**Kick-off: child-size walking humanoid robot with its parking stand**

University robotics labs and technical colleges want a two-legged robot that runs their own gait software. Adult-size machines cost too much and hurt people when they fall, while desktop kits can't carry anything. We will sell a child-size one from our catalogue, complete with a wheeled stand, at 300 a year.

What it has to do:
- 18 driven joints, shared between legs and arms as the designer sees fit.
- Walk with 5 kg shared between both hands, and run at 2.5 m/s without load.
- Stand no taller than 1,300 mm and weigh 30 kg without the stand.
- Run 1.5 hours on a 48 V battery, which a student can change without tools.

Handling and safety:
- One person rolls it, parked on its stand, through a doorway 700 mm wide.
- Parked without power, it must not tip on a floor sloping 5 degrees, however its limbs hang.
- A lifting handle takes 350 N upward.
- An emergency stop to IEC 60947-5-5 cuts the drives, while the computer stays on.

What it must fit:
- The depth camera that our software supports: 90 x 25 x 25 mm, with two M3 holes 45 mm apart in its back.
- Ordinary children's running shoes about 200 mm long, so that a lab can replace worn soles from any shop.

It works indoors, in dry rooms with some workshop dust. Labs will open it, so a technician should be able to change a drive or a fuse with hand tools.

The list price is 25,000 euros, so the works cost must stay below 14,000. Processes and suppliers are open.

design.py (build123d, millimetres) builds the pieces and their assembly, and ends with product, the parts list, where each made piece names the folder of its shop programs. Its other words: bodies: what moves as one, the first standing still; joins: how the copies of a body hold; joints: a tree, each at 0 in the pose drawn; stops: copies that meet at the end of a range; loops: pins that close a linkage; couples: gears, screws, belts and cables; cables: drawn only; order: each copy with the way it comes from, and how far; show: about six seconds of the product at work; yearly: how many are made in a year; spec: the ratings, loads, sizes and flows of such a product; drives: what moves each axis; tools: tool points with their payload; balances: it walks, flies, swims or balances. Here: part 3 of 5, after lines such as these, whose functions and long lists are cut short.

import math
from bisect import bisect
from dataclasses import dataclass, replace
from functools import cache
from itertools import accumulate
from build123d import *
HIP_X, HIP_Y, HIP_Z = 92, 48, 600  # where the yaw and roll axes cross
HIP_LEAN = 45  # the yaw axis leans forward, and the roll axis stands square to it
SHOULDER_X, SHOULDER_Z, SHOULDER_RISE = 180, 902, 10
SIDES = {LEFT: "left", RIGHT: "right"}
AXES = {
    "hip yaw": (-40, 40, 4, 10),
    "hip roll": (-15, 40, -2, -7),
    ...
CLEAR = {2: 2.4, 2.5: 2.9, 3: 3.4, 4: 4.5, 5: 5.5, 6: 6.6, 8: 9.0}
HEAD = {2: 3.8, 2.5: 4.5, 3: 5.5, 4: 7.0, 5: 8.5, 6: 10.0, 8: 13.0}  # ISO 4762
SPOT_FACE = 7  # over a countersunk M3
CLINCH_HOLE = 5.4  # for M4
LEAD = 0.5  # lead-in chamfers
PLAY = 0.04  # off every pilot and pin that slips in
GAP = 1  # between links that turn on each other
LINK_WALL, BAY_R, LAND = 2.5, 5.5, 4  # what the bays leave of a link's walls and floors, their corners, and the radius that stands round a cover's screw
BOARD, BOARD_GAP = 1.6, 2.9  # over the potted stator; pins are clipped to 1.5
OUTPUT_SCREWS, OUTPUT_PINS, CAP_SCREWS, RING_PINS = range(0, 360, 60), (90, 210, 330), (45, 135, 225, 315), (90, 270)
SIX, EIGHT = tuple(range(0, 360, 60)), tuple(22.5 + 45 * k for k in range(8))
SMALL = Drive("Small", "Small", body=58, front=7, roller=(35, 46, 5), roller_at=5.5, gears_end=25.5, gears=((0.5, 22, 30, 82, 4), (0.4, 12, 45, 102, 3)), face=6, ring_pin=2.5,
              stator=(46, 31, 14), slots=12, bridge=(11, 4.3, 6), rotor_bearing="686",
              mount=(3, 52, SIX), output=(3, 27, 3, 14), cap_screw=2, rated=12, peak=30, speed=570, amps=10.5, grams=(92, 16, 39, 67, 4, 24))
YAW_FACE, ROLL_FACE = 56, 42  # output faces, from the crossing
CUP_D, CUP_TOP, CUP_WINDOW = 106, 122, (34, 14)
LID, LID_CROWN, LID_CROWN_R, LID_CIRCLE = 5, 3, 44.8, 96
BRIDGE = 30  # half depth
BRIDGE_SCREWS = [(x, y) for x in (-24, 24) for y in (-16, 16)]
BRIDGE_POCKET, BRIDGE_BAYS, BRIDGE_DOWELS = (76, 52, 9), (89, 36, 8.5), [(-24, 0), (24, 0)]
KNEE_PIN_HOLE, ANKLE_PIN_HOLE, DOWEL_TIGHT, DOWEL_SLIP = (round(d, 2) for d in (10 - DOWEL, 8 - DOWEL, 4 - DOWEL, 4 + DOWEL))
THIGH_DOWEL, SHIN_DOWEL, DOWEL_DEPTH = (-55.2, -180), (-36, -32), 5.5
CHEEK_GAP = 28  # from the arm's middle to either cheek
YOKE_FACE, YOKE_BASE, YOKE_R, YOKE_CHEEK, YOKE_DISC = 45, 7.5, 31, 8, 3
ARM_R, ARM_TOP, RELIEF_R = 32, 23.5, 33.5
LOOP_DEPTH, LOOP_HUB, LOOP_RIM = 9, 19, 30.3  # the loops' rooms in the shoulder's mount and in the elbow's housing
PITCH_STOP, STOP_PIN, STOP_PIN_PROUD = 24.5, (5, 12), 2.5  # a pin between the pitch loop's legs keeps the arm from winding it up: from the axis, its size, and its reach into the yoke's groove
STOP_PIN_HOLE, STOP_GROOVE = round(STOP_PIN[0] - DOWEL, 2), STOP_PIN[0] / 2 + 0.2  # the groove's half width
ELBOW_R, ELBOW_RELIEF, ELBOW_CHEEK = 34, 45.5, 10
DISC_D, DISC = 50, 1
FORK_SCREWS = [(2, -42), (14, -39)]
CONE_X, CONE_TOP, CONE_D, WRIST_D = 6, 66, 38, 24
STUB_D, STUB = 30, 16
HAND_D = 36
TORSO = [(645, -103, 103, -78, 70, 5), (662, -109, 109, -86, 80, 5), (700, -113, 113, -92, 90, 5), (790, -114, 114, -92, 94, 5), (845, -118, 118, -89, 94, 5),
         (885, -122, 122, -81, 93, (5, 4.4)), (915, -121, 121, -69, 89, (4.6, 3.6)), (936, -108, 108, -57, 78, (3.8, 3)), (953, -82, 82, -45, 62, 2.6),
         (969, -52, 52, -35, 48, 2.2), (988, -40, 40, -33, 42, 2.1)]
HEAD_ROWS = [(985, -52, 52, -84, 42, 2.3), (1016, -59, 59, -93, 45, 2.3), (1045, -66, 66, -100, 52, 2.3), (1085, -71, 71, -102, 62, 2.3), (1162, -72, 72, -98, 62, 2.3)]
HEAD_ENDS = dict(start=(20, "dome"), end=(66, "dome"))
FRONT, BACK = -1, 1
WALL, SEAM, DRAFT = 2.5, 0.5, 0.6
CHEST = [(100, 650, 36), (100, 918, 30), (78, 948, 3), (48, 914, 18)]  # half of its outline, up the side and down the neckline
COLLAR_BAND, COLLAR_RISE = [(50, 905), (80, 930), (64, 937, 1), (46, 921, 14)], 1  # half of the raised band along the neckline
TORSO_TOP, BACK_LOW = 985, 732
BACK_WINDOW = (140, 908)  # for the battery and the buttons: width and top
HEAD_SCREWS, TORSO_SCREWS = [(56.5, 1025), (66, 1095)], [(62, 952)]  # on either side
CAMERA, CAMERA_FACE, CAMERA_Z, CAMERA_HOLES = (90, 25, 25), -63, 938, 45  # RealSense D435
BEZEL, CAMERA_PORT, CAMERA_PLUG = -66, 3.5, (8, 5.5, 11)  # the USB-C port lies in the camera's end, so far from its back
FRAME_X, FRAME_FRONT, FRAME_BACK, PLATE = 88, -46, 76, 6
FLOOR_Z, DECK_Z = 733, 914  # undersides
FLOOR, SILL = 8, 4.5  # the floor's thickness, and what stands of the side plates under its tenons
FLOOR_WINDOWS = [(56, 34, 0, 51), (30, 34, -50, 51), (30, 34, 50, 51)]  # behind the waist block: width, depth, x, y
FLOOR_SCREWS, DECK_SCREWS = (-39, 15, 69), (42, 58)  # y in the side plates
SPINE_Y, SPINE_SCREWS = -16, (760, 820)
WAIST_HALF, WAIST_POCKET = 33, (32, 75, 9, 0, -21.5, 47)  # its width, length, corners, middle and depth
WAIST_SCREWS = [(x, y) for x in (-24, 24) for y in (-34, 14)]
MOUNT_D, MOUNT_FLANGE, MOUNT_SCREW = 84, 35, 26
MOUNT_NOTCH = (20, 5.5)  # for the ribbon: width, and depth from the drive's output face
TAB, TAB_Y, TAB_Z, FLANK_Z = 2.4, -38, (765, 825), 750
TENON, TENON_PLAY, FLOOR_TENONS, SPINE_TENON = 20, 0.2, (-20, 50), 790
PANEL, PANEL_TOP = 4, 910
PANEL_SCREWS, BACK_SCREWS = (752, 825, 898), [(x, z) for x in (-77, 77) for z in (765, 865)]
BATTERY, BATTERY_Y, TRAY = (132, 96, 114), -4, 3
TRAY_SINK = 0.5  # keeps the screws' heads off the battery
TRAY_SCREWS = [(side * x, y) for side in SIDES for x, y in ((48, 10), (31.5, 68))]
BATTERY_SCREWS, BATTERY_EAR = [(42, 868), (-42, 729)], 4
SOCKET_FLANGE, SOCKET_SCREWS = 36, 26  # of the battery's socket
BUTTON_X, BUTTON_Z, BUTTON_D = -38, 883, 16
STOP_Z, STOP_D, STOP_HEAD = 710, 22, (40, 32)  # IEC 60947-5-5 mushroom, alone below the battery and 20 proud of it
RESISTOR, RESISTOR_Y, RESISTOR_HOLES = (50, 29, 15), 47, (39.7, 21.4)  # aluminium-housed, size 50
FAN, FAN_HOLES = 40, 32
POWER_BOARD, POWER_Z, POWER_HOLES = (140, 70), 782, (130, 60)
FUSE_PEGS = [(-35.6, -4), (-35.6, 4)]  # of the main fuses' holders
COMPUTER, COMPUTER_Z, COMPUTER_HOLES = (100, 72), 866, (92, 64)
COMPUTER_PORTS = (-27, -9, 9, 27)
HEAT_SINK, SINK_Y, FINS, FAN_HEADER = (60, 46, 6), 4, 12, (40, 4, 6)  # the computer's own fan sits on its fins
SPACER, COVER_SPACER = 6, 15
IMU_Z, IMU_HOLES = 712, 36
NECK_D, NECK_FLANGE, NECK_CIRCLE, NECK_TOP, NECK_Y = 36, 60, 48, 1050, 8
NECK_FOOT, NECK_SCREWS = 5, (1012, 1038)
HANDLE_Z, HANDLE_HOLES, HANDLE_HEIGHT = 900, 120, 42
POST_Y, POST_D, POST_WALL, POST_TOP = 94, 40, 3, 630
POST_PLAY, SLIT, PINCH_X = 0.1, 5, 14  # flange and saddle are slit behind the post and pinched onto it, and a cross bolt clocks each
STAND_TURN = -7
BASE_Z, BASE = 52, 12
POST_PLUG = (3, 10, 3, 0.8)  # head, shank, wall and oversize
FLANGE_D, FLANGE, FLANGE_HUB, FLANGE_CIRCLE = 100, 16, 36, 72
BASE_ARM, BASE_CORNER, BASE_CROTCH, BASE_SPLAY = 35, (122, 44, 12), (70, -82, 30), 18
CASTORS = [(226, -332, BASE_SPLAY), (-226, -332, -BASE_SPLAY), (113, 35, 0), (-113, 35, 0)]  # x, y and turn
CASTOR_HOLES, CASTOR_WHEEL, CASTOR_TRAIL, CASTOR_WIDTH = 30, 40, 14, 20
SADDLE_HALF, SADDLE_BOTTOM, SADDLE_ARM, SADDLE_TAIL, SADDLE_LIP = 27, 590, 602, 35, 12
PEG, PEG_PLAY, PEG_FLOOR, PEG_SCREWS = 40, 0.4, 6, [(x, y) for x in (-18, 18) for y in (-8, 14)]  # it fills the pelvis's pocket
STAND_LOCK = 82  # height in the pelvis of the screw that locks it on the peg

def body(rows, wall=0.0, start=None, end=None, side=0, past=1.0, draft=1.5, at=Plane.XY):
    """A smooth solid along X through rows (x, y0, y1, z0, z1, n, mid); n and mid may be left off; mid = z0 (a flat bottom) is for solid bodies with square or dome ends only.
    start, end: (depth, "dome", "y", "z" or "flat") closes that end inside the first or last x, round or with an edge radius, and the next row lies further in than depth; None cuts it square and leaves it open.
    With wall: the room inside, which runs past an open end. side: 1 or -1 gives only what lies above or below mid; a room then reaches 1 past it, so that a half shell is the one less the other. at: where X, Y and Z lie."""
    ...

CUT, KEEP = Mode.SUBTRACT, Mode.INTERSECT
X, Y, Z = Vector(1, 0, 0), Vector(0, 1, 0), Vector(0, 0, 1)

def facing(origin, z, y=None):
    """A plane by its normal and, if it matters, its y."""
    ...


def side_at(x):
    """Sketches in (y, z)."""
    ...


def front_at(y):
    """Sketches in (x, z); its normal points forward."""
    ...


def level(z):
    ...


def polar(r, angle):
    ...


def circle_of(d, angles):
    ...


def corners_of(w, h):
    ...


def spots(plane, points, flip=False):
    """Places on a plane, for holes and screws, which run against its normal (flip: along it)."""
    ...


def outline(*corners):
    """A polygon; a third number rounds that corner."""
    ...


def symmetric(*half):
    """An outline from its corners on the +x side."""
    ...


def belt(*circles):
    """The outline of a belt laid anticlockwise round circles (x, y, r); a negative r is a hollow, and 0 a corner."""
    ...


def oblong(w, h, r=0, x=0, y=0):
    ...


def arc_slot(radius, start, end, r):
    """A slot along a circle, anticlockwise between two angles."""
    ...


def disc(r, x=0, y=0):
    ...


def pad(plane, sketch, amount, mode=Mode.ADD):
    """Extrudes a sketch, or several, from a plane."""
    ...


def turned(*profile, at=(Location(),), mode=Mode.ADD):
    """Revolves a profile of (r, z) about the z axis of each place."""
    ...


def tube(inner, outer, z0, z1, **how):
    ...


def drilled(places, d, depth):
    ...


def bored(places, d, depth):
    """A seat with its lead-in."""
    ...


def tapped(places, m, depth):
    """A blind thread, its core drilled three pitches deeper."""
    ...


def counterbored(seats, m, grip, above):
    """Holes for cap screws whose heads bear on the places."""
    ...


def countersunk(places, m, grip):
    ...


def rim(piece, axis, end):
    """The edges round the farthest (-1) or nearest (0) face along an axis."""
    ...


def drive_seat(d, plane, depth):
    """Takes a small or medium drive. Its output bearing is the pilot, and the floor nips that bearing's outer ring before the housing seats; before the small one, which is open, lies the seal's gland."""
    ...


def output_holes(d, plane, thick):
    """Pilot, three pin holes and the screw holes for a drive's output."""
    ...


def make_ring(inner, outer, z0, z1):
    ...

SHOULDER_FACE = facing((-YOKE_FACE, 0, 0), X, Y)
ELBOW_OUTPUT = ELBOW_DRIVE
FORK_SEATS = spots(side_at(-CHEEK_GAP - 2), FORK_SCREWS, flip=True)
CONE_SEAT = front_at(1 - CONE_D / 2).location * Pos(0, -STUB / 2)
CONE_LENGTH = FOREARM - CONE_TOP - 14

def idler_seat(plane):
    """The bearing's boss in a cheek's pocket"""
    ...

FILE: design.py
def forearm_top():
    """Two round cheeks that run down into a funnel."""
    with BuildPart() as piece:
        pad(side_at(-CHEEK_GAP - YOKE_CHEEK), belt((0, 0, ELBOW_R), (0, -CONE_TOP - 10, CONE_D / 2 + 2)), 2 * CHEEK_GAP + YOKE_CHEEK + ELBOW_CHEEK)
        fillet([*rim(piece, Axis.X, 0), *rim(piece, Axis.X, -1)], 6)
        turned((0, -CONE_TOP), (CONE_D / 2, -CONE_TOP), (40, -45, 30), (60, -10), (60, 40), (0, 40), at=[Pos(CONE_X, 0)], mode=KEEP)
    return piece.part


@cache
def make_forearm_fork():
    blank = forearm_top()
    stub = (STUB_D - PLAY) / 2
    with BuildPart() as piece:
        add(blank)
        pad(side_at(-CHEEK_GAP), oblong(200, 200), -20, CUT)
        pad(side_at(-CHEEK_GAP), disc(ELBOW_R + 1.5), 2 * CHEEK_GAP, CUT)
        pad(side_at(-CHEEK_GAP), Rot(0, 0, AXES["elbow"][1]) * oblong(2 * ARM_R + 1, 100, y=50), 2 * CHEEK_GAP, CUT)  # the upper arm lies here with the elbow bent
        pad(side_at(-CHEEK_GAP), oblong(100, 48), 2 * CHEEK_GAP, CUT)
        turned((0, 0), (stub, 0), (stub, LEAD - STUB), (stub - LEAD, -STUB), (0, -STUB), at=[Pos(CONE_X, 0, -CONE_TOP)])
        drilled([Pos(CONE_X, 0, -CONE_TOP - STUB) * Rot(180, 0, 0)], 22, STUB + 19)  # lightens the funnel
        pad(side_at(CHEEK_GAP), arc_slot(24.3, -25, 205, 6.2), ELBOW_CHEEK - DISC - LINK_WALL, CUT)  # and the cheek
        drilled([Pos(CONE_X, 0, -CONE_TOP) * CONE_SEAT], 3, 10)
        output_holes(SMALL, ELBOW_OUTPUT, ELBOW_CHEEK)
        drilled([ELBOW_OUTPUT.offset(ELBOW_CHEEK).location], DISC_D + 0.5, DISC)
        tapped(spots(side_at(-CHEEK_GAP), FORK_SCREWS, flip=True), 3, 7)
    return piece.part


@cache
def make_elbow_cheek():
    blank = forearm_top()
    with BuildPart() as piece:
        add(blank)
        pad(side_at(-CHEEK_GAP), oblong(200, 200), 80, CUT)
        idler_seat(side_at(-CHEEK_GAP))
        counterbored(FORK_SEATS, 3, 2, ELBOW_CHEEK)
    return piece.part


def make_forearm():
    """A hollow cone; a stud holds the ball in its tip."""
    with BuildPart() as piece:
        turned((STUB_D / 2 + LEAD, 0), (CONE_D / 2, 0), (WRIST_D / 2, -CONE_LENGTH), (4, -CONE_LENGTH), (4, 18 - CONE_LENGTH), (10, 18 - CONE_LENGTH), (10, -80), (12.5, -80),
               (12.5, -36), (STUB_D / 2, -36), (STUB_D / 2, -LEAD))
        countersunk([CONE_SEAT], 3, 8)
        tube(0, SPOT_FACE, 0, 2, at=[CONE_SEAT], mode=CUT)
    return piece.part


def make_elbow_disc():
    """Hides the screws in the outer cheek."""
    return make_ring(0, DISC_D, 0, DISC)


def make_ball_hand():
    with BuildPart() as piece:
        Sphere(HAND_D / 2)
        pad(level(14), disc(HAND_D), 10, CUT)
        drilled([Pos(0, 0, 14)], 8, 16)
    return piece.part


# ================================================================ torso frame
PELVIS = Pos(0, HIP_Y, HIP_Z) * Rot(HIP_LEAN, 0, 0)
SHOULDER = Pos(SHOULDER_X, 0, SHOULDER_Z) * Rot(0, -SHOULDER_RISE, 0)
MOUNT_Z = SHOULDER_Z - (SHOULDER_X - FRAME_X) * math.tan(math.radians(SHOULDER_RISE))

MOUNT_HOLES = [(y, MOUNT_Z + z) for y, z in corners_of(2 * MOUNT_SCREW, 2 * MOUNT_SCREW)]
INSIDE = FRAME_X - PLATE
FLOOR_TOP, DECK_TOP = FLOOR_Z + FLOOR, DECK_Z + PLATE
BATTERY_Z = FLOOR_TOP + TRAY + BATTERY[2] / 2
FLOOR_HOLES, DECK_HOLES = [(y, FLOOR_Z + FLOOR / 2) for y in FLOOR_SCREWS], [(y, DECK_Z + PLATE / 2) for y in DECK_SCREWS]
SPINE_HOLES = [(SPINE_Y + PLATE / 2, z) for z in SPINE_SCREWS]
PANEL_HOLES = [(side * (FRAME_X - PLATE / 2), z) for side in SIDES for z in PANEL_SCREWS]
POWER_POINTS = [(x, POWER_Z + z) for x, z in corners_of(*POWER_HOLES)]
COMPUTER_POINTS = [(x, COMPUTER_Z + z) for x, z in corners_of(*COMPUTER_HOLES)]
FAN_POINTS = [(x, BUTTON_Z + z) for x, z in corners_of(FAN_HOLES, FAN_HOLES)]
SINK_POINTS, SINK_TOP = [(x, SINK_Y + y) for x, y in corners_of(FAN_HOLES, FAN_HOLES)], BOARD + HEAT_SINK[2] + FINS
NECK_POINTS = [(x, NECK_Y + y) for x, y in circle_of(NECK_CIRCLE, CAP_SCREWS)]
HANDLE_POINTS = [(side * HANDLE_HOLES / 2, HANDLE_Z) for side in SIDES]
IMU_POINTS = [(side * IMU_HOLES / 2, IMU_Z) for side in SIDES]
SOCKET_POINTS = [(0, POWER_Z + side * SOCKET_SCREWS / 2) for side in SIDES]
RESISTOR_POINTS = [(x, RESISTOR_Y + y) for x, y in corners_of(*RESISTOR_HOLES)[::2]]
SPINE_TOP = [(side * COMPUTER_HOLES[0] / 2, SPINE_Y + PLATE / 2) for side in SIDES]


def on_pelvis(y, z):
    """(y, z) in the robot of a point of the pelvis."""
    p = (PELVIS * Pos(0, y, z)).position
    return p.Y, p.Z


WAIST_FRONT = on_pelvis(-BRIDGE, CUP_TOP)[0] - 4


def edge_taps(points, m=3, depth=7):
    tapped(spots(side_at(INSIDE), points) + spots(side_at(-INSIDE), points, flip=True), m, depth)


def make_waist_block():
    """A wedge from the leaning pelvis up to the floor plate."""
    low, high = on_pelvis(-BRIDGE, CUP_TOP), on_pelvis(BRIDGE + 8, CUP_TOP)
    with BuildPart() as piece:
        pad(side_at(-WAIST_HALF), outline(low, (*high, 8), (24, high[1] + 6), (24, FLOOR_Z), (WAIST_FRONT, FLOOR_Z), (WAIST_FRONT, low[1] + 4)), 2 * WAIST_HALF)
        pad(level(FLOOR_Z), oblong(*WAIST_POCKET[:-1]), -WAIST_POCKET[-1], CUT)
        pad(side_at(-WAIST_HALF), belt((-52, 700, 7), (-42, 710, 7), (-52, 716, 7)), 2 * WAIST_HALF, CUT)
        tapped([PELVIS * p for p in spots(level(CUP_TOP), BRIDGE_SCREWS, flip=True)], 6, 10)
        drilled([PELVIS * p for p in spots(level(CUP_TOP), BRIDGE_DOWELS, flip=True)], DOWEL_SLIP, DOWEL_DEPTH)
        tapped(spots(level(FLOOR_Z), WAIST_SCREWS), 5, 11)
        tapped(spots(front_at(WAIST_FRONT), IMU_POINTS), 3, 6)
    return piece.part


def make_floor_plate():
    """Takes both hips' torque from the waist block to the side plates, and is solid between them."""
    with BuildPart() as piece:
        pad(level(FLOOR_Z), symmetric((INSIDE, FRAME_FRONT), (INSIDE, FRAME_BACK)), FLOOR)
        pad(level(FLOOR_Z), [oblong(2 * FRAME_X - 1, TENON, y=y) for y in FLOOR_TENONS], FLOOR)
        pad(level(FLOOR_Z), oblong(2 * TENON + TENON_PLAY, PLATE + TENON_PLAY, y=SPINE_Y + PLATE / 2), FLOOR, CUT)
        pad(level(FLOOR_Z), [oblong(w, h, 9, x, y) for w, h, x, y in FLOOR_WINDOWS], FLOOR, CUT)
        countersunk(spots(level(FLOOR_TOP), WAIST_SCREWS), 5, FLOOR)
        drilled(spots(level(FLOOR_TOP), TRAY_SCREWS), 3, FLOOR)
        edge_taps(FLOOR_HOLES, 4, 11.5)
    return piece.part


def make_deck_plate():
    with BuildPart() as piece:
        half = [(56, -26, 6), (56, 34, 6), (INSIDE, 34), (INSIDE, 64)]
        pad(level(DECK_Z), symmetric(*half), PLATE)
        pad(level(DECK_Z), [oblong(w, h, 6, x=side * x, y=y) for side in SIDES for w, h, x, y in ((38, 16, 49, 49), (20, 32, 39, 11))], PLATE, CUT)
        bored([Pos(0, NECK_Y, DECK_TOP)], NECK_D - 2, PLATE)
        drilled(spots(level(DECK_TOP), NECK_POINTS), 4, PLATE)
        drilled(spots(level(DECK_TOP), RESISTOR_POINTS), 3, PLATE)
        countersunk(spots(level(DECK_TOP), SPINE_TOP), 3, PLATE)
        edge_taps(DECK_HOLES)
    return piece.part


def make_spine_plate():
    """Stands in the floor by a tenon, and keys into both sides. It carries the deck, the boards and, on two rails, the battery's socket."""
    with BuildPart() as piece:
        half = [(TENON, FLOOR_TOP - PLATE + 0.5), (TENON, FLOOR_TOP), (INSIDE, FLOOR_TOP), (INSIDE, 832), (54, 832, 6), (54, DECK_Z)]
        pad(front_at(SPINE_Y), symmetric(*half), -PLATE)
        pad(front_at(SPINE_Y), oblong(2 * FRAME_X - 1, TENON, y=SPINE_TENON), -PLATE)
        pad(front_at(SPINE_Y), [oblong(116, h, 6, y=POWER_Z + z) for z, h in ((-25, 14), (0, 16), (29, 22))] + [oblong(74, 72, 8, y=COMPUTER_Z)], -PLATE, CUT)
        drilled(spots(front_at(SPINE_Y), POWER_POINTS + COMPUTER_POINTS + SOCKET_POINTS), 3, PLATE)
        tapped(spots(level(DECK_Z), SPINE_TOP), 3, 7)
        edge_taps(SPINE_HOLES)
    return piece.part


def make_side_plate():
    """The same on both sides; its middle lies at x = 0."""
    face = side_at(PLATE / 2)
    with BuildPart() as piece:
        pad(face, outline((FRAME_FRONT, FLOOR_Z - SILL, 4), (FRAME_BACK, FLOOR_Z - SILL, 4), (FRAME_BACK, 905), (64, 923, 6), (20, 928, 20), (-24, 928, 10), (FRAME_FRONT, 905, 10)), -PLATE)
        pad(face, [disc(31, 0, MOUNT_Z), oblong(66, 92, 8, x=29, y=793), oblong(17, 44, 6, x=-30.5, y=795)], -PLATE, CUT)
        pad(face, oblong(46, 36, 6, x=41, y=MOUNT_Z - 1), -PLATE, CUT)
        pad(face, [oblong(TENON + TENON_PLAY, FLOOR + TENON_PLAY, x=y, y=FLOOR_Z + FLOOR / 2) for y in FLOOR_TENONS], -PLATE, CUT)
        pad(face, oblong(PLATE + TENON_PLAY, TENON + TENON_PLAY, x=SPINE_Y + PLATE / 2, y=SPINE_TENON), -PLATE, CUT)
        drilled(spots(face, DECK_HOLES + SPINE_HOLES), CLEAR[3], PLATE)
        drilled(spots(face, FLOOR_HOLES + MOUNT_HOLES), CLEAR[4], PLATE)
        drilled(spots(face, [(TAB_Y, z) for z in (*TAB_Z, FLANK_Z)]), 3, PLATE)
        tapped(spots(front_at(FRAME_BACK), [(0, z) for z in PANEL_SCREWS], flip=True), 3, 7)
    return piece.part


def make_shoulder_mount():
    """A cup for the pitch drive, whose rim covers the ribbon's loop and whose flange is four ears, cut to the shoulder's rise. Of its two notches and bosses, the rear ones take ribbon and stop pin"""
    plate, drive = Plane((SHOULDER * SHOULDER_FACE.location).inverse() * side_at(FRAME_X).location), level(-LOOP_DEPTH)
    with BuildPart() as piece:
        turned((0, -GAP - LOOP_DEPTH), (LOOP_RIM, -GAP - LOOP_DEPTH), (LOOP_RIM, -GAP), (ARM_R - LEAD, -GAP), (ARM_R, -GAP - LEAD), (ARM_R, -MOUNT_FLANGE), (MOUNT_D / 2, -MOUNT_FLANGE),
               (MOUNT_D / 2, -58), (0, -58))
        drive_seat(SMALL, drive, 58)
        pad(plate, disc(60, 0, MOUNT_Z), -30, CUT)
        pad(Plane.XY, [arc_slot(ARM_R + 8.7, a - 23, a + 23, 8.5) for a in range(0, 360, 90)], -58, CUT)
        pad(Plane.XY, [oblong(MOUNT_NOTCH[0], 12, 2.7, y=side * (SMALL.body / 2 + 5.5)) for side in SIDES], -LOOP_DEPTH - MOUNT_NOTCH[1], CUT)
        pad(level(-GAP), [arc_slot(PITCH_STOP, a - 5, a + 5, 3.7) for a in (90, 270)], -LOOP_DEPTH)
        drilled(spots(level(-GAP), circle_of(2 * PITCH_STOP, (90, 270))), STOP_PIN_HOLE, STOP_PIN[1] - STOP_PIN_PROUD)
        drilled(spots(plate, MOUNT_HOLES, flip=True), 4, 20)
    return piece.part


def make_back_panel():
    face = front_at(FRAME_BACK)
    with BuildPart() as piece:
        pad(face, symmetric((20, STOP_Z - 20, 12), (FRAME_X + 2, FLOOR_TOP - PLATE, 6), (FRAME_X + 2, PANEL_TOP, 6)), -PANEL)
        pad(face, oblong(BATTERY[0] + 2.4, BATTERY[2] + 1, 4.5, y=BATTERY_Z), -PANEL, CUT)
        pad(face, [belt((x, BUTTON_Z - h, 2.5), (x, BUTTON_Z + h, 2.5)) for x, h in ((-13.5, 7), (-4.5, 15), (4.5, 15), (13.5, 7))], -PANEL, CUT)
        drilled(spots(face, [(BUTTON_X, BUTTON_Z)]), BUTTON_D + 0.2, PANEL)
        drilled(spots(face, [(0, STOP_Z)]), STOP_D + 0.3, PANEL)
        drilled(spots(face, BATTERY_SCREWS), CLINCH_HOLE, PANEL)
        drilled(spots(face, HANDLE_POINTS), CLEAR[5], PANEL)
        drilled(spots(face, FAN_POINTS + BACK_SCREWS), 3, PANEL)
        countersunk(spots(front_at(FRAME_BACK + PANEL), PANEL_HOLES, flip=True), 3, PANEL)
    return piece.part


def make_neck():
    r, top = NECK_D / 2, NECK_TOP - DECK_TOP
    pilot = (NECK_D - 2 - PLAY) / 2
    with BuildPart() as piece:
        turned((15, -3), (pilot - LEAD, -3), (pilot, LEAD - 3), (pilot, 0), (NECK_FLANGE / 2, 0), (NECK_FLANGE / 2, NECK_FOOT), (r, NECK_FOOT, 1), (r, top - LEAD), (r - LEAD, top), (13.5, top), (13.5, top - 50), (15, top - 50))
        drilled(spots(level(NECK_FOOT), circle_of(NECK_CIRCLE, CAP_SCREWS)), CLEAR[4], NECK_FOOT)
        drilled(spots(front_at(r), [(0, z - DECK_TOP) for z in NECK_SCREWS], flip=True), 4, 7)
    return piece.part


CATCH_Y, CATCH = 60, (8, 16)


def make_battery_tray():
    """Guides the battery onto its socket; its catches snap into the two windows, and hold it until its thumb screws are in."""
    w, length = BATTERY[0] + 0.6, FRAME_BACK - BATTERY_Y + TRAY - 0.5
    with BuildPart() as piece:
        pad(level(FLOOR_TOP), oblong(w + 2 * TRAY, length, y=BATTERY_Y - TRAY + length / 2), 76)
        pad(level(FLOOR_TOP + TRAY), oblong(w, length, y=BATTERY_Y + length / 2), 76, CUT)
        pad(side_at(-80), [oblong(CATCH[0] + 0.4, CATCH[1] + 1, x=CATCH_Y, y=BATTERY_Z), oblong(36, 44, 6, x=24, y=FLOOR_TOP + 38)], 160, CUT)
        pad(front_at(BATTERY_Y), oblong(30.4, 12.4, y=POWER_Z), TRAY, CUT)
        drilled(spots(front_at(BATTERY_Y - TRAY), SOCKET_POINTS), SPOT_FACE, TRAY)
        countersunk(spots(level(FLOOR_TOP + TRAY - TRAY_SINK), TRAY_SCREWS), 3, TRAY)
        drilled(spots(level(FLOOR_TOP + TRAY), TRAY_SCREWS), SPOT_FACE, TRAY_SINK)
    return piece.part


def make_battery():
    w, depth, h = BATTERY
    with BuildPart() as piece:
        pad(front_at(BATTERY_Y), oblong(w, h, 4, y=BATTERY_Z), -depth)
        fillet(rim(piece, Axis.Y, -1), 3)
        pad(front_at(BATTERY_Y + depth), oblong(80, 22, 8, y=BATTERY_Z + 28), 10, CUT)
        pad(front_at(BATTERY_Y + depth - 1), oblong(40, 4, y=BATTERY_Z + 37), 9)  # the paddle that draws both catches in
        pad(front_at(BATTERY_Y), oblong(30.2, 12.2, y=POWER_Z), -8, CUT)
        barbs = [outline((side * w / 2, CATCH_Y - CATCH[0] / 2), (side * (w / 2 + 1.1), CATCH_Y + CATCH[0] / 2), (side * w / 2, CATCH_Y + CATCH[0] / 2)) for side in SIDES]
        pad(level(BATTERY_Z - CATCH[1] / 2), barbs, CATCH[1])
        pad(front_at(FRAME_BACK + PANEL), [belt((x, z, 8), (x, BATTERY_Z, 20)) for x, z in BATTERY_SCREWS], -BATTERY_EAR)
        drilled(spots(front_at(FRAME_BACK + PANEL), BATTERY_SCREWS), CLEAR[4], BATTERY_EAR)
    return piece.part


def make_battery_socket():
    with BuildPart() as piece:
        pad(front_at(BATTERY_Y + 8), oblong(30, 12, y=POWER_Z), 8 + TRAY)
        pad(front_at(BATTERY_Y - TRAY), oblong(SOCKET_FLANGE, SOCKET_FLANGE, 8, y=POWER_Z), BATTERY_Y - TRAY - SPINE_Y - PLATE)
        drilled(spots(front_at(SPINE_Y + PLATE), SOCKET_POINTS), CLEAR[3], PLATE)
    return piece.part


def make_brake_resistor():
    """Hangs under the deck, in the fan's stream."""
    length, width, height = RESISTOR
    with BuildPart() as piece:
        pad(level(DECK_Z), oblong(length, width, y=RESISTOR_Y), -2)
        pad(level(DECK_Z), oblong(length, 14, y=RESISTOR_Y), -height)
        pad(side_at(-length / 2 - 10), disc(1.5, RESISTOR_Y, DECK_Z - height / 2), length + 20)
        drilled(spots(level(DECK_Z), RESISTOR_POINTS), 3.2, 2)
    return piece.part


def make_power_board():
    with BuildPart() as piece:
        pad(Plane.XY, oblong(*POWER_BOARD), BOARD)
        drilled(spots(level(BOARD), corners_of(*POWER_HOLES)), 3.2, BOARD)
        drilled(spots(level(BOARD), FUSE_PEGS), 2.4, BOARD)
    return piece.part


def make_computer():
    with BuildPart() as piece:
        pad(Plane.XY, oblong(*COMPUTER, 3), BOARD)
        pad(level(BOARD), oblong(*HEAT_SINK[:2], y=SINK_Y), HEAT_SINK[2])
        pad(level(SINK_TOP), [oblong(2, HEAT_SINK[1], x=x, y=SINK_Y) for x in range(-28, 29, 7)], -FINS)
        pad(level(SINK_TOP), [disc(2.8, *point) for point in SINK_POINTS], -FINS)
        drilled(spots(level(SINK_TOP), SINK_POINTS), 3, 8)
        pad(level(BOARD), oblong(5, 8, 0, *FAN_HEADER[:2]), FAN_HEADER[2])
        pad(level(BOARD), [oblong(15, 13, x=x, y=-29) for x in COMPUTER_PORTS], 13)
        drilled(spots(level(BOARD), corners_of(*COMPUTER_HOLES)), 3.2, BOARD)
    return piece.part


def make_inertial_unit():
    with BuildPart() as piece:
        pad(Plane.XY, oblong(IMU_HOLES + 8, 24, 3), 3)
        pad(Plane.XY, oblong(26, 24, 2), 12)
        drilled(spots(level(3), [(x, 0) for x, _ in IMU_POINTS]), CLEAR[3], 3)
    return piece.part


def make_fan():
    with BuildPart() as piece:
        pad(Plane.XY, oblong(FAN, FAN, 3), 10)
        tube(18, FAN - 2, 0, 10, mode=CUT)
        pad(level(2), [Rot(0, 0, a) * oblong(12, 3, x=14) for a in range(0, 360, 72)], 6)
        drilled(spots(level(10), corners_of(FAN_HOLES, FAN_HOLES)), CLEAR[3], 10)
    return piece.part


def make_button(head, height):
    """A 16 mm panel switch; the panel's face is at z = 0."""
    with BuildPart() as piece:
        turned((0, height), (head / 2, height, 1.5), (head / 2, 0), (BUTTON_D / 2, 0), (BUTTON_D / 2, -12), (7, -12), (7, -26), (0, -26))
    return piece.part


def make_stop_button():
    r, (head, height) = STOP_D / 2, STOP_HEAD
    with BuildPart() as piece:
        turned((0, height), (head / 2, height - 2, 6), (head / 2, height - 13), (r, height - 13), (r, 10), (14.5, 10), (14.5, 0), (r, 0), (r, -12), (r - 1, -12), (r - 1, -30), (0, -30))
    return piece.part


def make_button_nut(d):
    with BuildPart() as piece:
        pad(Plane.XY, outline(*circle_of(round(1.36 * d), SIX)), 3)
        pad(Plane.XY, disc(d / 2), 3, CUT)
    return piece.part


def make_handle():
    with BuildPart() as piece:
        with BuildLine(Plane.XZ):
            FilletPolyline((-HANDLE_HOLES / 2, 0), (-HANDLE_HOLES / 2, HANDLE_HEIGHT), (HANDLE_HOLES / 2, HANDLE_HEIGHT), (HANDLE_HOLES / 2, 0), radius=14)
        with BuildSketch(), Locations((-HANDLE_HOLES / 2, 0)):
            Circle(5)
        sweep()
        drilled(spots(Plane.XY, [(x, 0) for x, _ in HANDLE_POINTS], flip=True), 5, 12)
    return piece.part


def camera_outline(grow=0):
    end = (CAMERA[0] - CAMERA[2]) / 2
    return belt((-end, CAMERA_Z, CAMERA[2] / 2 + grow), (end, CAMERA_Z, CAMERA[2] / 2 + grow))


CAMERA_BACK = CAMERA_FACE + CAMERA[1]
CAMERA_POINTS = [(side * CAMERA_HOLES / 2, CAMERA_Z) for side in SIDES]
CAMERA_SOCKET = facing((-CAMERA[0] / 2, CAMERA_BACK - CAMERA_PORT, CAMERA_Z), -X, Z)


def make_camera_plug():
    """An angled USB-C plug, whose lead leaves to the rear."""
    with BuildPart() as piece:
        pad(Plane.XY, oblong(*CAMERA_PLUG[1:], 2.5), CAMERA_PLUG[0])
        pad(Plane.XY, oblong(2.4, 8.3, 1.1), -6.5)
    return piece.part


def make_depth_camera():
    with BuildPart() as piece:
        pad(front_at(CAMERA_BACK), camera_outline(), CAMERA[1])
        fillet(rim(piece, Axis.Y, 0), 2)
        pad(front_at(CAMERA_FACE), camera_outline(-3), -0.6, CUT)
        pad(front_at(CAMERA_FACE), [disc(r, x, CAMERA_Z) for x, r in ((-32, 4), (-12, 5), (18, 4), (32, 4))], -2, CUT)
        drilled(spots(front_at(CAMERA_BACK), CAMERA_POINTS, flip=True), 3, 4)
        pad(CAMERA_SOCKET, oblong(2.4, 8.3, 1.1), -6.5, CUT)
    return piece.part


# ================================================================ covers, all moulded along y
# A form is a cover's outside, the room inside it, and the openings by which that room runs out.
UPRIGHT = Plane((0, 0, 0), x_dir=Z, z_dir=Y)
SOCKETS = [(Rot(0, 0, turn) * SHOULDER * SHOULDER_FACE.location) for turn in (0, 180)]
TAPER = math.tan(math.radians(DRAFT))
TAB_POINTS, FLANK_POINTS = [(TAB_Y, z) for z in TAB_Z], [(TAB_Y, FLANK_Z)]
CHEST_TAB = FRAME_X + 0.1 + TAB  # outer faces of the covers' tabs
FLANK_TAB = FRAME_X + COVER_SPACER + TAB


def both_sides(points):
    return [(side * x, z) for side in SIDES for x, z in points]


def half_body(rows, way, wall=0.0, **ends):
    """The front or the back of a body; it reaches a little past the seam."""
    return body([(*row, -way) for row in rows], wall, side=way, draft=1, at=UPRIGHT, **ends)


def drafted(sketch, y0, y1, mode=Mode.ADD):
    """A prism along y that widens by the draft; sketch is a function of the growth."""
    return loft([front_at(y0) * sketch(0), front_at(y1) * sketch(abs(y1 - y0) * TAPER)], ruled=True, mode=mode)


def across(*corners):
    """An outline in (y, z), right across the robot."""
    return pad(side_at(-250), outline(*corners), 500, Mode.PRIVATE)


def seam_bosses(points, way, lean=0):
    """Takes the bosses for the seam's screws out of a room; lean joins them to the wall beside them. In front they are cored, and take an insert."""
    r = 3.2 if way == FRONT else 4.6
    for x, z in both_sides(points):
        boss = drafted(lambda g: belt((x, z, r + g), (x + math.copysign(lean, x), z, r + g)) if lean else disc(r + g, x, z), -3 * way, 70 * way, Mode.PRIVATE)
        pin = turned((0, 4), (2, 4), (2, -4.2), (1.9, -4.2), (1.9 - 76 * TAPER, -80), (0, -80), at=spots(front_at(0), [(x, z)], flip=True), mode=Mode.PRIVATE)
        add(boss - pin if way == FRONT else boss, mode=CUT)


def screw_wells(seats, m, grip):
    """Moulded counterbores."""
    r, big = CLEAR[m] / 2, HEAD[m] / 2 + 0.3
    turned((0, 80), (big + 80 * TAPER, 80), (big, 0), (r, 0), (r, -grip), (0, -grip), at=seats, mode=CUT)


def seam_seats(points, y):
    return spots(front_at(y), both_sides(points), flip=True)


def below_and_behind():
    """What is open of the front covers: the seam, the neck, and the slope over the hip lids."""
    lid = on_pelvis(0, CUP_TOP + LID + LID_CROWN + 1)
    return across((0, lid[1] - lid[0]), (0, TORSO_TOP), (-200, TORSO_TOP + 4), (-200, 1100), (100, 1100), (100, 500), (-200, 500), (-200, lid[1] - lid[0] - 200))


def chest_outline(grow=0):
    outward = ((1, -1), (1, 0.3), (0, 1.5), (-0.5, 1))
    return symmetric(*[(x + u * grow, z + v * grow, r) for (x, z, r), (u, v) in zip(CHEST, outward)])


def torso_half(way, wall):
    """Adds the outside of the torso with its shoulder sockets, or the room in it."""
    add(half_body(TORSO, way, wall))
    if wall:
        turned((0, -4), (34, -5.5), (36.5, -15, 20), (47.5, -35), (0, -38), at=SOCKETS)
    else:
        turned((0, -1), (37, -3, 1.5), (39, -14, 20), (50, -34), (0, -36), at=SOCKETS)


def socket_mouths():
    return [tube(0, 2 * ARM_R + 1, -12, 90, at=[at], mode=Mode.PRIVATE) for at in SOCKETS]


def tabs(outer, heights):
    """Takes the tabs out of a room by which a cover is screwed to the side plates"""
    for x, z in both_sides([(outer - TAB / 2, z) for z in heights]):
        drafted(lambda g: oblong(TAB + 2 * (g - 6 * TAPER), 14 + 2 * g, x=x, y=z), TAB_Y + 6, -100, CUT)


def chest_form():
    with BuildPart() as outside:
        add(half_body(TORSO, FRONT))
        pad(front_at(10), chest_outline(), 120, KEEP)
    with BuildPart() as room:
        add(half_body(TORSO, FRONT, WALL))
        pad(front_at(10), chest_outline(), 120, KEEP)
        tabs(CHEST_TAB, TAB_Z)
    return outside.part, room.part, [below_and_behind()]


def front_form():
    """The dark frame round the chest: both flanks, and the collar with its pocket for the depth camera, open at one end for the plug."""
    def windows():
        drafted(lambda g: chest_outline(SEAM + g - 60 * TAPER), 10, -110, CUT)
        drilled(spots(front_at(CAMERA_BACK - 1), CAMERA_POINTS), CLEAR[3], WALL + 2)

    def pocket():
        drafted(lambda g: camera_outline(0.3 + g), CAMERA_BACK, CAMERA_FACE - 10, CUT)

    with BuildPart() as plug_way:
        drafted(lambda g: oblong(11 + 2 * g, CAMERA_PLUG[2] + 1 + 2 * g, 2, x=-CAMERA[0] / 2 - 1, y=CAMERA_Z), CAMERA_BACK - 2 * CAMERA_PORT, CAMERA_BACK + 2 * WALL)
        pocket()
    with BuildPart() as band:
        extrude(front_at(-80) * symmetric(*COLLAR_BAND), amount=-45, taper=-DRAFT)
        add(Pos(0, -COLLAR_RISE) * half_body(TORSO, FRONT), mode=KEEP)
    with BuildPart() as outside:
        drafted(lambda g: camera_outline(3.2 + g), BEZEL, -20)
        fillet(rim(outside, Axis.Y, 0), 1.5)
        torso_half(FRONT, 0)
        add(band.part)
        pocket()
        windows()
    with BuildPart() as room:
        torso_half(FRONT, WALL)
        drafted(lambda g: camera_outline(0.3 + WALL + g), CAMERA_BACK + WALL, CAMERA_FACE - 10, CUT)
        add(plug_way.part)
        seam_bosses(TORSO_SCREWS, FRONT)
        tabs(FLANK_TAB, [FLANK_Z])
        windows()
    return outside.part, room.part, [below_and_behind(), *socket_mouths()]


def back_form():
    panel = FRAME_BACK + PANEL

    def windows():
        pad(front_at(60), oblong(BACK_WINDOW[0], 400, 8, y=BACK_WINDOW[1] - 200), -60, CUT)
        screw_wells(spots(front_at(panel + WALL), BACK_SCREWS, flip=True), 3, WALL + 1)
        screw_wells(seam_seats(TORSO_SCREWS, 3), 3, 5)

    with BuildPart() as outside:
        torso_half(BACK, 0)
        windows()
    with BuildPart() as room:
        torso_half(BACK, WALL)
        seam_bosses(TORSO_SCREWS, BACK)
        for point in BACK_SCREWS:
            drafted(lambda g: disc(5 + g, *point), panel, panel + 20, CUT)
        windows()
    return outside.part, room.part, [across((0, BACK_LOW), (200, BACK_LOW - 4), (200, 600), (-100, 600), (-100, 1100), (200, 1100), (200, TORSO_TOP + 4), (0, TORSO_TOP)), *socket_mouths()]


def head_openings(way):
    neck = belt((0, NECK_Y, NECK_D / 2 + 0.5), (0, -40 * way, NECK_D / 2 + 1.5))
    return [across((0, 900), (0, 1250), (-100 * way, 1250), (-100 * way, 900)), pad(level(900), neck, 100, Mode.PRIVATE)]


def face_form():
    with BuildPart() as room:
        add(half_body(HEAD_ROWS, FRONT, WALL, **HEAD_ENDS))
        seam_bosses(HEAD_SCREWS, FRONT, 12)
    return half_body(HEAD_ROWS, FRONT, **HEAD_ENDS), room.part, head_openings(FRONT)


NECK_SEATS = spots(front_at(NECK_Y + NECK_D / 2 + WALL), [(0, z) for z in NECK_SCREWS], flip=True)


def head_form():
    def windows():
        screw_wells(NECK_SEATS, 4, 6)
        screw_wells(seam_seats(HEAD_SCREWS, 3), 3, 5)

    with BuildPart() as outside:
        add(half_body(HEAD_ROWS, BACK, **HEAD_ENDS))
        windows()
    with BuildPart() as room:
        add(half_body(HEAD_ROWS, BACK, WALL, **HEAD_ENDS))
        seam_bosses(HEAD_SCREWS, BACK, 12)
        for z in NECK_SCREWS:
            drafted(lambda g: disc(6 + g, 0, z), NECK_Y + NECK_D / 2 - 2, 80, CUT)
        tube(0, NECK_D, NECK_SCREWS[0] - 8, NECK_TOP, at=[Pos(0, NECK_Y)])
        windows()
    return outside.part, room.part, head_openings(BACK)


def moulded(outside, room, openings):
    with BuildPart() as piece:
        add(outside)
        for hollow in (*openings, room):
            add(hollow, mode=CUT)
    return piece.part


def make_chest_cover():
    shell = moulded(*chest_form())
    with BuildPart() as piece:
        add(shell)
        drilled(spots(side_at(CHEST_TAB + 1), TAB_POINTS), CLEAR[3], 2 * CHEST_TAB + 2)
    return piece.part


def make_front_cover():
    shell = moulded(*front_form())
    with BuildPart() as piece:
        add(shell)
        drilled(spots(side_at(FLANK_TAB + 1), FLANK_POINTS), CLEAR[3], 2 * FLANK_TAB + 2)
        for x in (FLANK_TAB + 31, -FLANK_TAB - 1):  # for its own screws and the chest cover's
            drilled(spots(side_at(x), FLANK_POINTS + TAB_POINTS), 6, 30)
    return piece.part


def make_back_cover():
    return moulded(*back_form())


def make_face_shell():
    return moulded(*face_form())


def make_head_shell():
    return moulded(*head_form())


# ================================================================ stand
STAND = Pos(0, POST_Y, 0) * Rot(0, 0, STAND_TURN)
BASE_TOP = BASE_Z + BASE
FLANGE_SEATS = spots(level(BASE_TOP + 9), circle_of(FLANGE_CIRCLE, CAP_SCREWS))
POST = Pos(0, POST_Y, 0)
CROSS_SEATS = spots(side_at(SADDLE_HALF), [(0, BASE_TOP + FLANGE / 2), (0, (SADDLE_BOTTOM + POST_TOP) / 2)])
FLANGE_PINCH = spots(side_at(PINCH_X), [(FLANGE_D / 2 - 12.5, BASE_TOP + FLANGE / 2)])
SADDLE_PINCH = spots(side_at(PINCH_X), [(SADDLE_TAIL - 8, z) for z in (SADDLE_BOTTOM + 10, POST_TOP - 10)])
CASTOR_PLACES = [Pos(x, y) * Rot(0, 0, turn - 90) for x, y, turn in CASTORS]
CASTOR_SEATS = spots(level(BASE_Z - 2), corners_of(CASTOR_HOLES, CASTOR_HOLES), flip=True)
LOCK_SEAT = spots(front_at(-BRIDGE - SADDLE_LIP), [(0, STAND_LOCK)])[0]


def make_stand_base():
    half = [(*BASE_CROTCH[:2], -BASE_CROTCH[2]), (*CASTORS[0][:2], BASE_ARM), BASE_CORNER]
    with BuildPart() as piece:
        pad(level(BASE_Z), belt(*half, *[(-x, y, r) for x, y, r in half[::-1]]), BASE)
        drilled(spots(level(BASE_TOP), circle_of(FLANGE_CIRCLE, [a - STAND_TURN for a in CAP_SCREWS])), 6, BASE)
        drilled([place * seat for place in CASTOR_PLACES for seat in CASTOR_SEATS], 5, BASE + 2)
    return piece.part


def post_clamp(at, mouth, depth, cross, pinches):
    """A bore for the post, slit behind; the bolts pass one half, and are threaded into the other"""
    bored([at * mouth.location], POST_D + POST_PLAY, depth)
    pad(Plane(at * mouth.location), oblong(SLIT, FLANGE_D, y=FLANGE_D / 2), -depth, CUT)
    for seat in (cross, *pinches):
        drilled([at * seat], 6, FLANGE_D)
        counterbored([at * seat], 6, seat.position.X, FLANGE_D / 2)


def make_stand_flange():
    with BuildPart() as piece:
        turned((0, 0), (FLANGE_D / 2, 0), (FLANGE_D / 2, FLANGE, 2), (27, FLANGE, 3), (27, FLANGE_HUB, 1), (0, FLANGE_HUB), at=[Pos(0, 0, BASE_TOP)])
        post_clamp(Location(), level(BASE_TOP + FLANGE_HUB), FLANGE_HUB, CROSS_SEATS[0], FLANGE_PINCH)
        counterbored(FLANGE_SEATS, 6, 9, FLANGE - 9)
    return piece.part


def make_stand_post():
    with BuildPart() as piece:
        tube(POST_D - 2 * POST_WALL, POST_D, BASE_TOP, POST_TOP)
        drilled(CROSS_SEATS, 6.2, 2 * SADDLE_HALF)
    return piece.part


def make_post_plug():
    (head, shank, wall, oversize), bore = POST_PLUG, POST_D - 2 * POST_WALL
    with BuildPart() as piece:
        turned((0, 0), (POST_D / 2, 0), (POST_D / 2, head, 2), (0, head))
        turned((bore / 2 - wall, 0), ((bore + oversize) / 2, 0), ((bore + oversize) / 2, 2 - shank), (bore / 2 - LEAD, -shank), (bore / 2 - wall, -shank))
    return piece.part

def make_stand_saddle():
    """An arm from the post to a vee, in which the pelvis lies on both its rims."""
    low, lip, front, tail = YAW_FACE + GAP, CUP_TOP - 6, -BRIDGE - SADDLE_LIP, POST_Y + SADDLE_TAIL
    with BuildPart() as piece:
        pad(side_at(-SADDLE_HALF), outline((-22, SADDLE_ARM, 8), (60, SADDLE_ARM, 8), (68, SADDLE_BOTTOM), (tail, SADDLE_BOTTOM, 3), (tail, POST_TOP, 3), (50, POST_TOP, 10),
                                           on_pelvis(BRIDGE + 2, low - 8), on_pelvis(BRIDGE + 2, low), on_pelvis(-BRIDGE, low), on_pelvis(-BRIDGE, lip), (*on_pelvis(front, lip), 4),
                                           (*on_pelvis(front, STAND_LOCK - 11), 9)), 2 * SADDLE_HALF)
        drilled(spots(side_at(SADDLE_HALF), [on_pelvis(-BRIDGE - 0.5, low + 6.3)]), 13, 2 * SADDLE_HALF)
        pad(level(SADDLE_ARM + 16), oblong(2 * SADDLE_HALF - 12, 70, 9, y=23), -22, CUT)  # lightens the arm
        post_clamp(POST, facing((0, 0, SADDLE_BOTTOM), -Z, Y), POST_TOP - SADDLE_BOTTOM, CROSS_SEATS[1], SADDLE_PINCH)
        tapped([PELVIS * p for p in spots(level(low), PEG_SCREWS)], 6, 12)
        drilled([PELVIS * LOCK_SEAT], CLEAR[8], SADDLE_LIP)
    return piece.part


def make_stand_peg():
    """Stands in the pelvis, so that the robot can't tip out whatever its limbs do; a thumb screw through lip and pelvis keeps it from lifting"""
    w, depth, r = BRIDGE_POCKET
    with BuildPart() as piece:
        pad(Plane.XY, oblong(w - PEG_PLAY, depth - PEG_PLAY / 2, r + 0.5, y=-PEG_PLAY / 4), PEG)
        fillet(rim(piece, Axis.Z, -1), 2)
        pad(level(PEG_FLOOR), oblong(w - 8, depth - 13, 8.5, y=2.5), PEG, CUT)
        drilled(spots(level(PEG_FLOOR), PEG_SCREWS), CLEAR[6], PEG_FLOOR)
        drilled(spots(front_at(-depth / 2), [(0, STAND_LOCK - YAW_FACE - GAP)]), 8, 12)
    return piece.part


def make_castor_fork():
    """A plate, a swivel, and a hood over twin wheels, with the brake's pedal."""
    axle = CASTOR_WHEEL / 2
    with BuildPart() as piece:
        pad(side_at(-CASTOR_WIDTH / 2), disc(axle + 3, -CASTOR_TRAIL, axle) - disc(axle + 1, -CASTOR_TRAIL, axle), CASTOR_WIDTH)
        pad(level(axle), disc(60), -CASTOR_WHEEL, CUT)
        pad(side_at(-6), Pos(-CASTOR_TRAIL, axle) * belt((*polar(axle + 3.5, 160), 2), (*polar(axle + 14, 155), 1.5)), 12)
        pad(side_at(-2), belt((-CASTOR_TRAIL, axle, 12), (9, BASE_Z - 8, 0), (-12, BASE_Z - 8, 0)), 4)
        pad(side_at(-2), disc(3.05, -CASTOR_TRAIL, axle), 4, CUT)
        pad(level(BASE_Z), oblong(42, 42, 5), -2)
        pad(level(BASE_Z), disc(14), -8.5)
        drilled(spots(level(BASE_Z), corners_of(CASTOR_HOLES, CASTOR_HOLES)), CLEAR[5], 2)
    return piece.part


def make_castor_wheel():
    """Both wheels, with their hub caps, on their axle."""
    r, out = CASTOR_WHEEL / 2, CASTOR_WIDTH / 2
    half = [(3, 2.5), (r, 2.5, 2), (r, out, 2), (r - 4, out), (r - 5, out - 1), (0, out)]
    with BuildPart() as piece:
        turned(*half, *[(x, -z, *edge) for x, z, *edge in half[::-1]], at=spots(Plane.YZ, [(-CASTOR_TRAIL, r)]))
    return piece.part


def make_standoff(height, stud):
    with BuildPart() as piece:
        pad(Plane.XY, outline(*circle_of(5.8, SIX)), height)
        tube(0, 3, 0, -stud)
        drilled([Pos(0, 0, height)], 3, 5)
    return piece.part


# ================================================================ putting it together
PLACES, BODIES, SCREWS = {}, {"torso": []}, {}
JOINS, JOINTS, STOPS, LOOPS, COUPLES, DRIVES, TOOLS, CABLES = [], [], [], [], [], [], [], []
STANDARDS = {"": "ISO4762", "sunk": "ISO10642", "button": "ISO7380"}
ORDER = []
BENCHES = [ORDER]


def numbers(vector):
    return [round(v, 5) for v in vector]
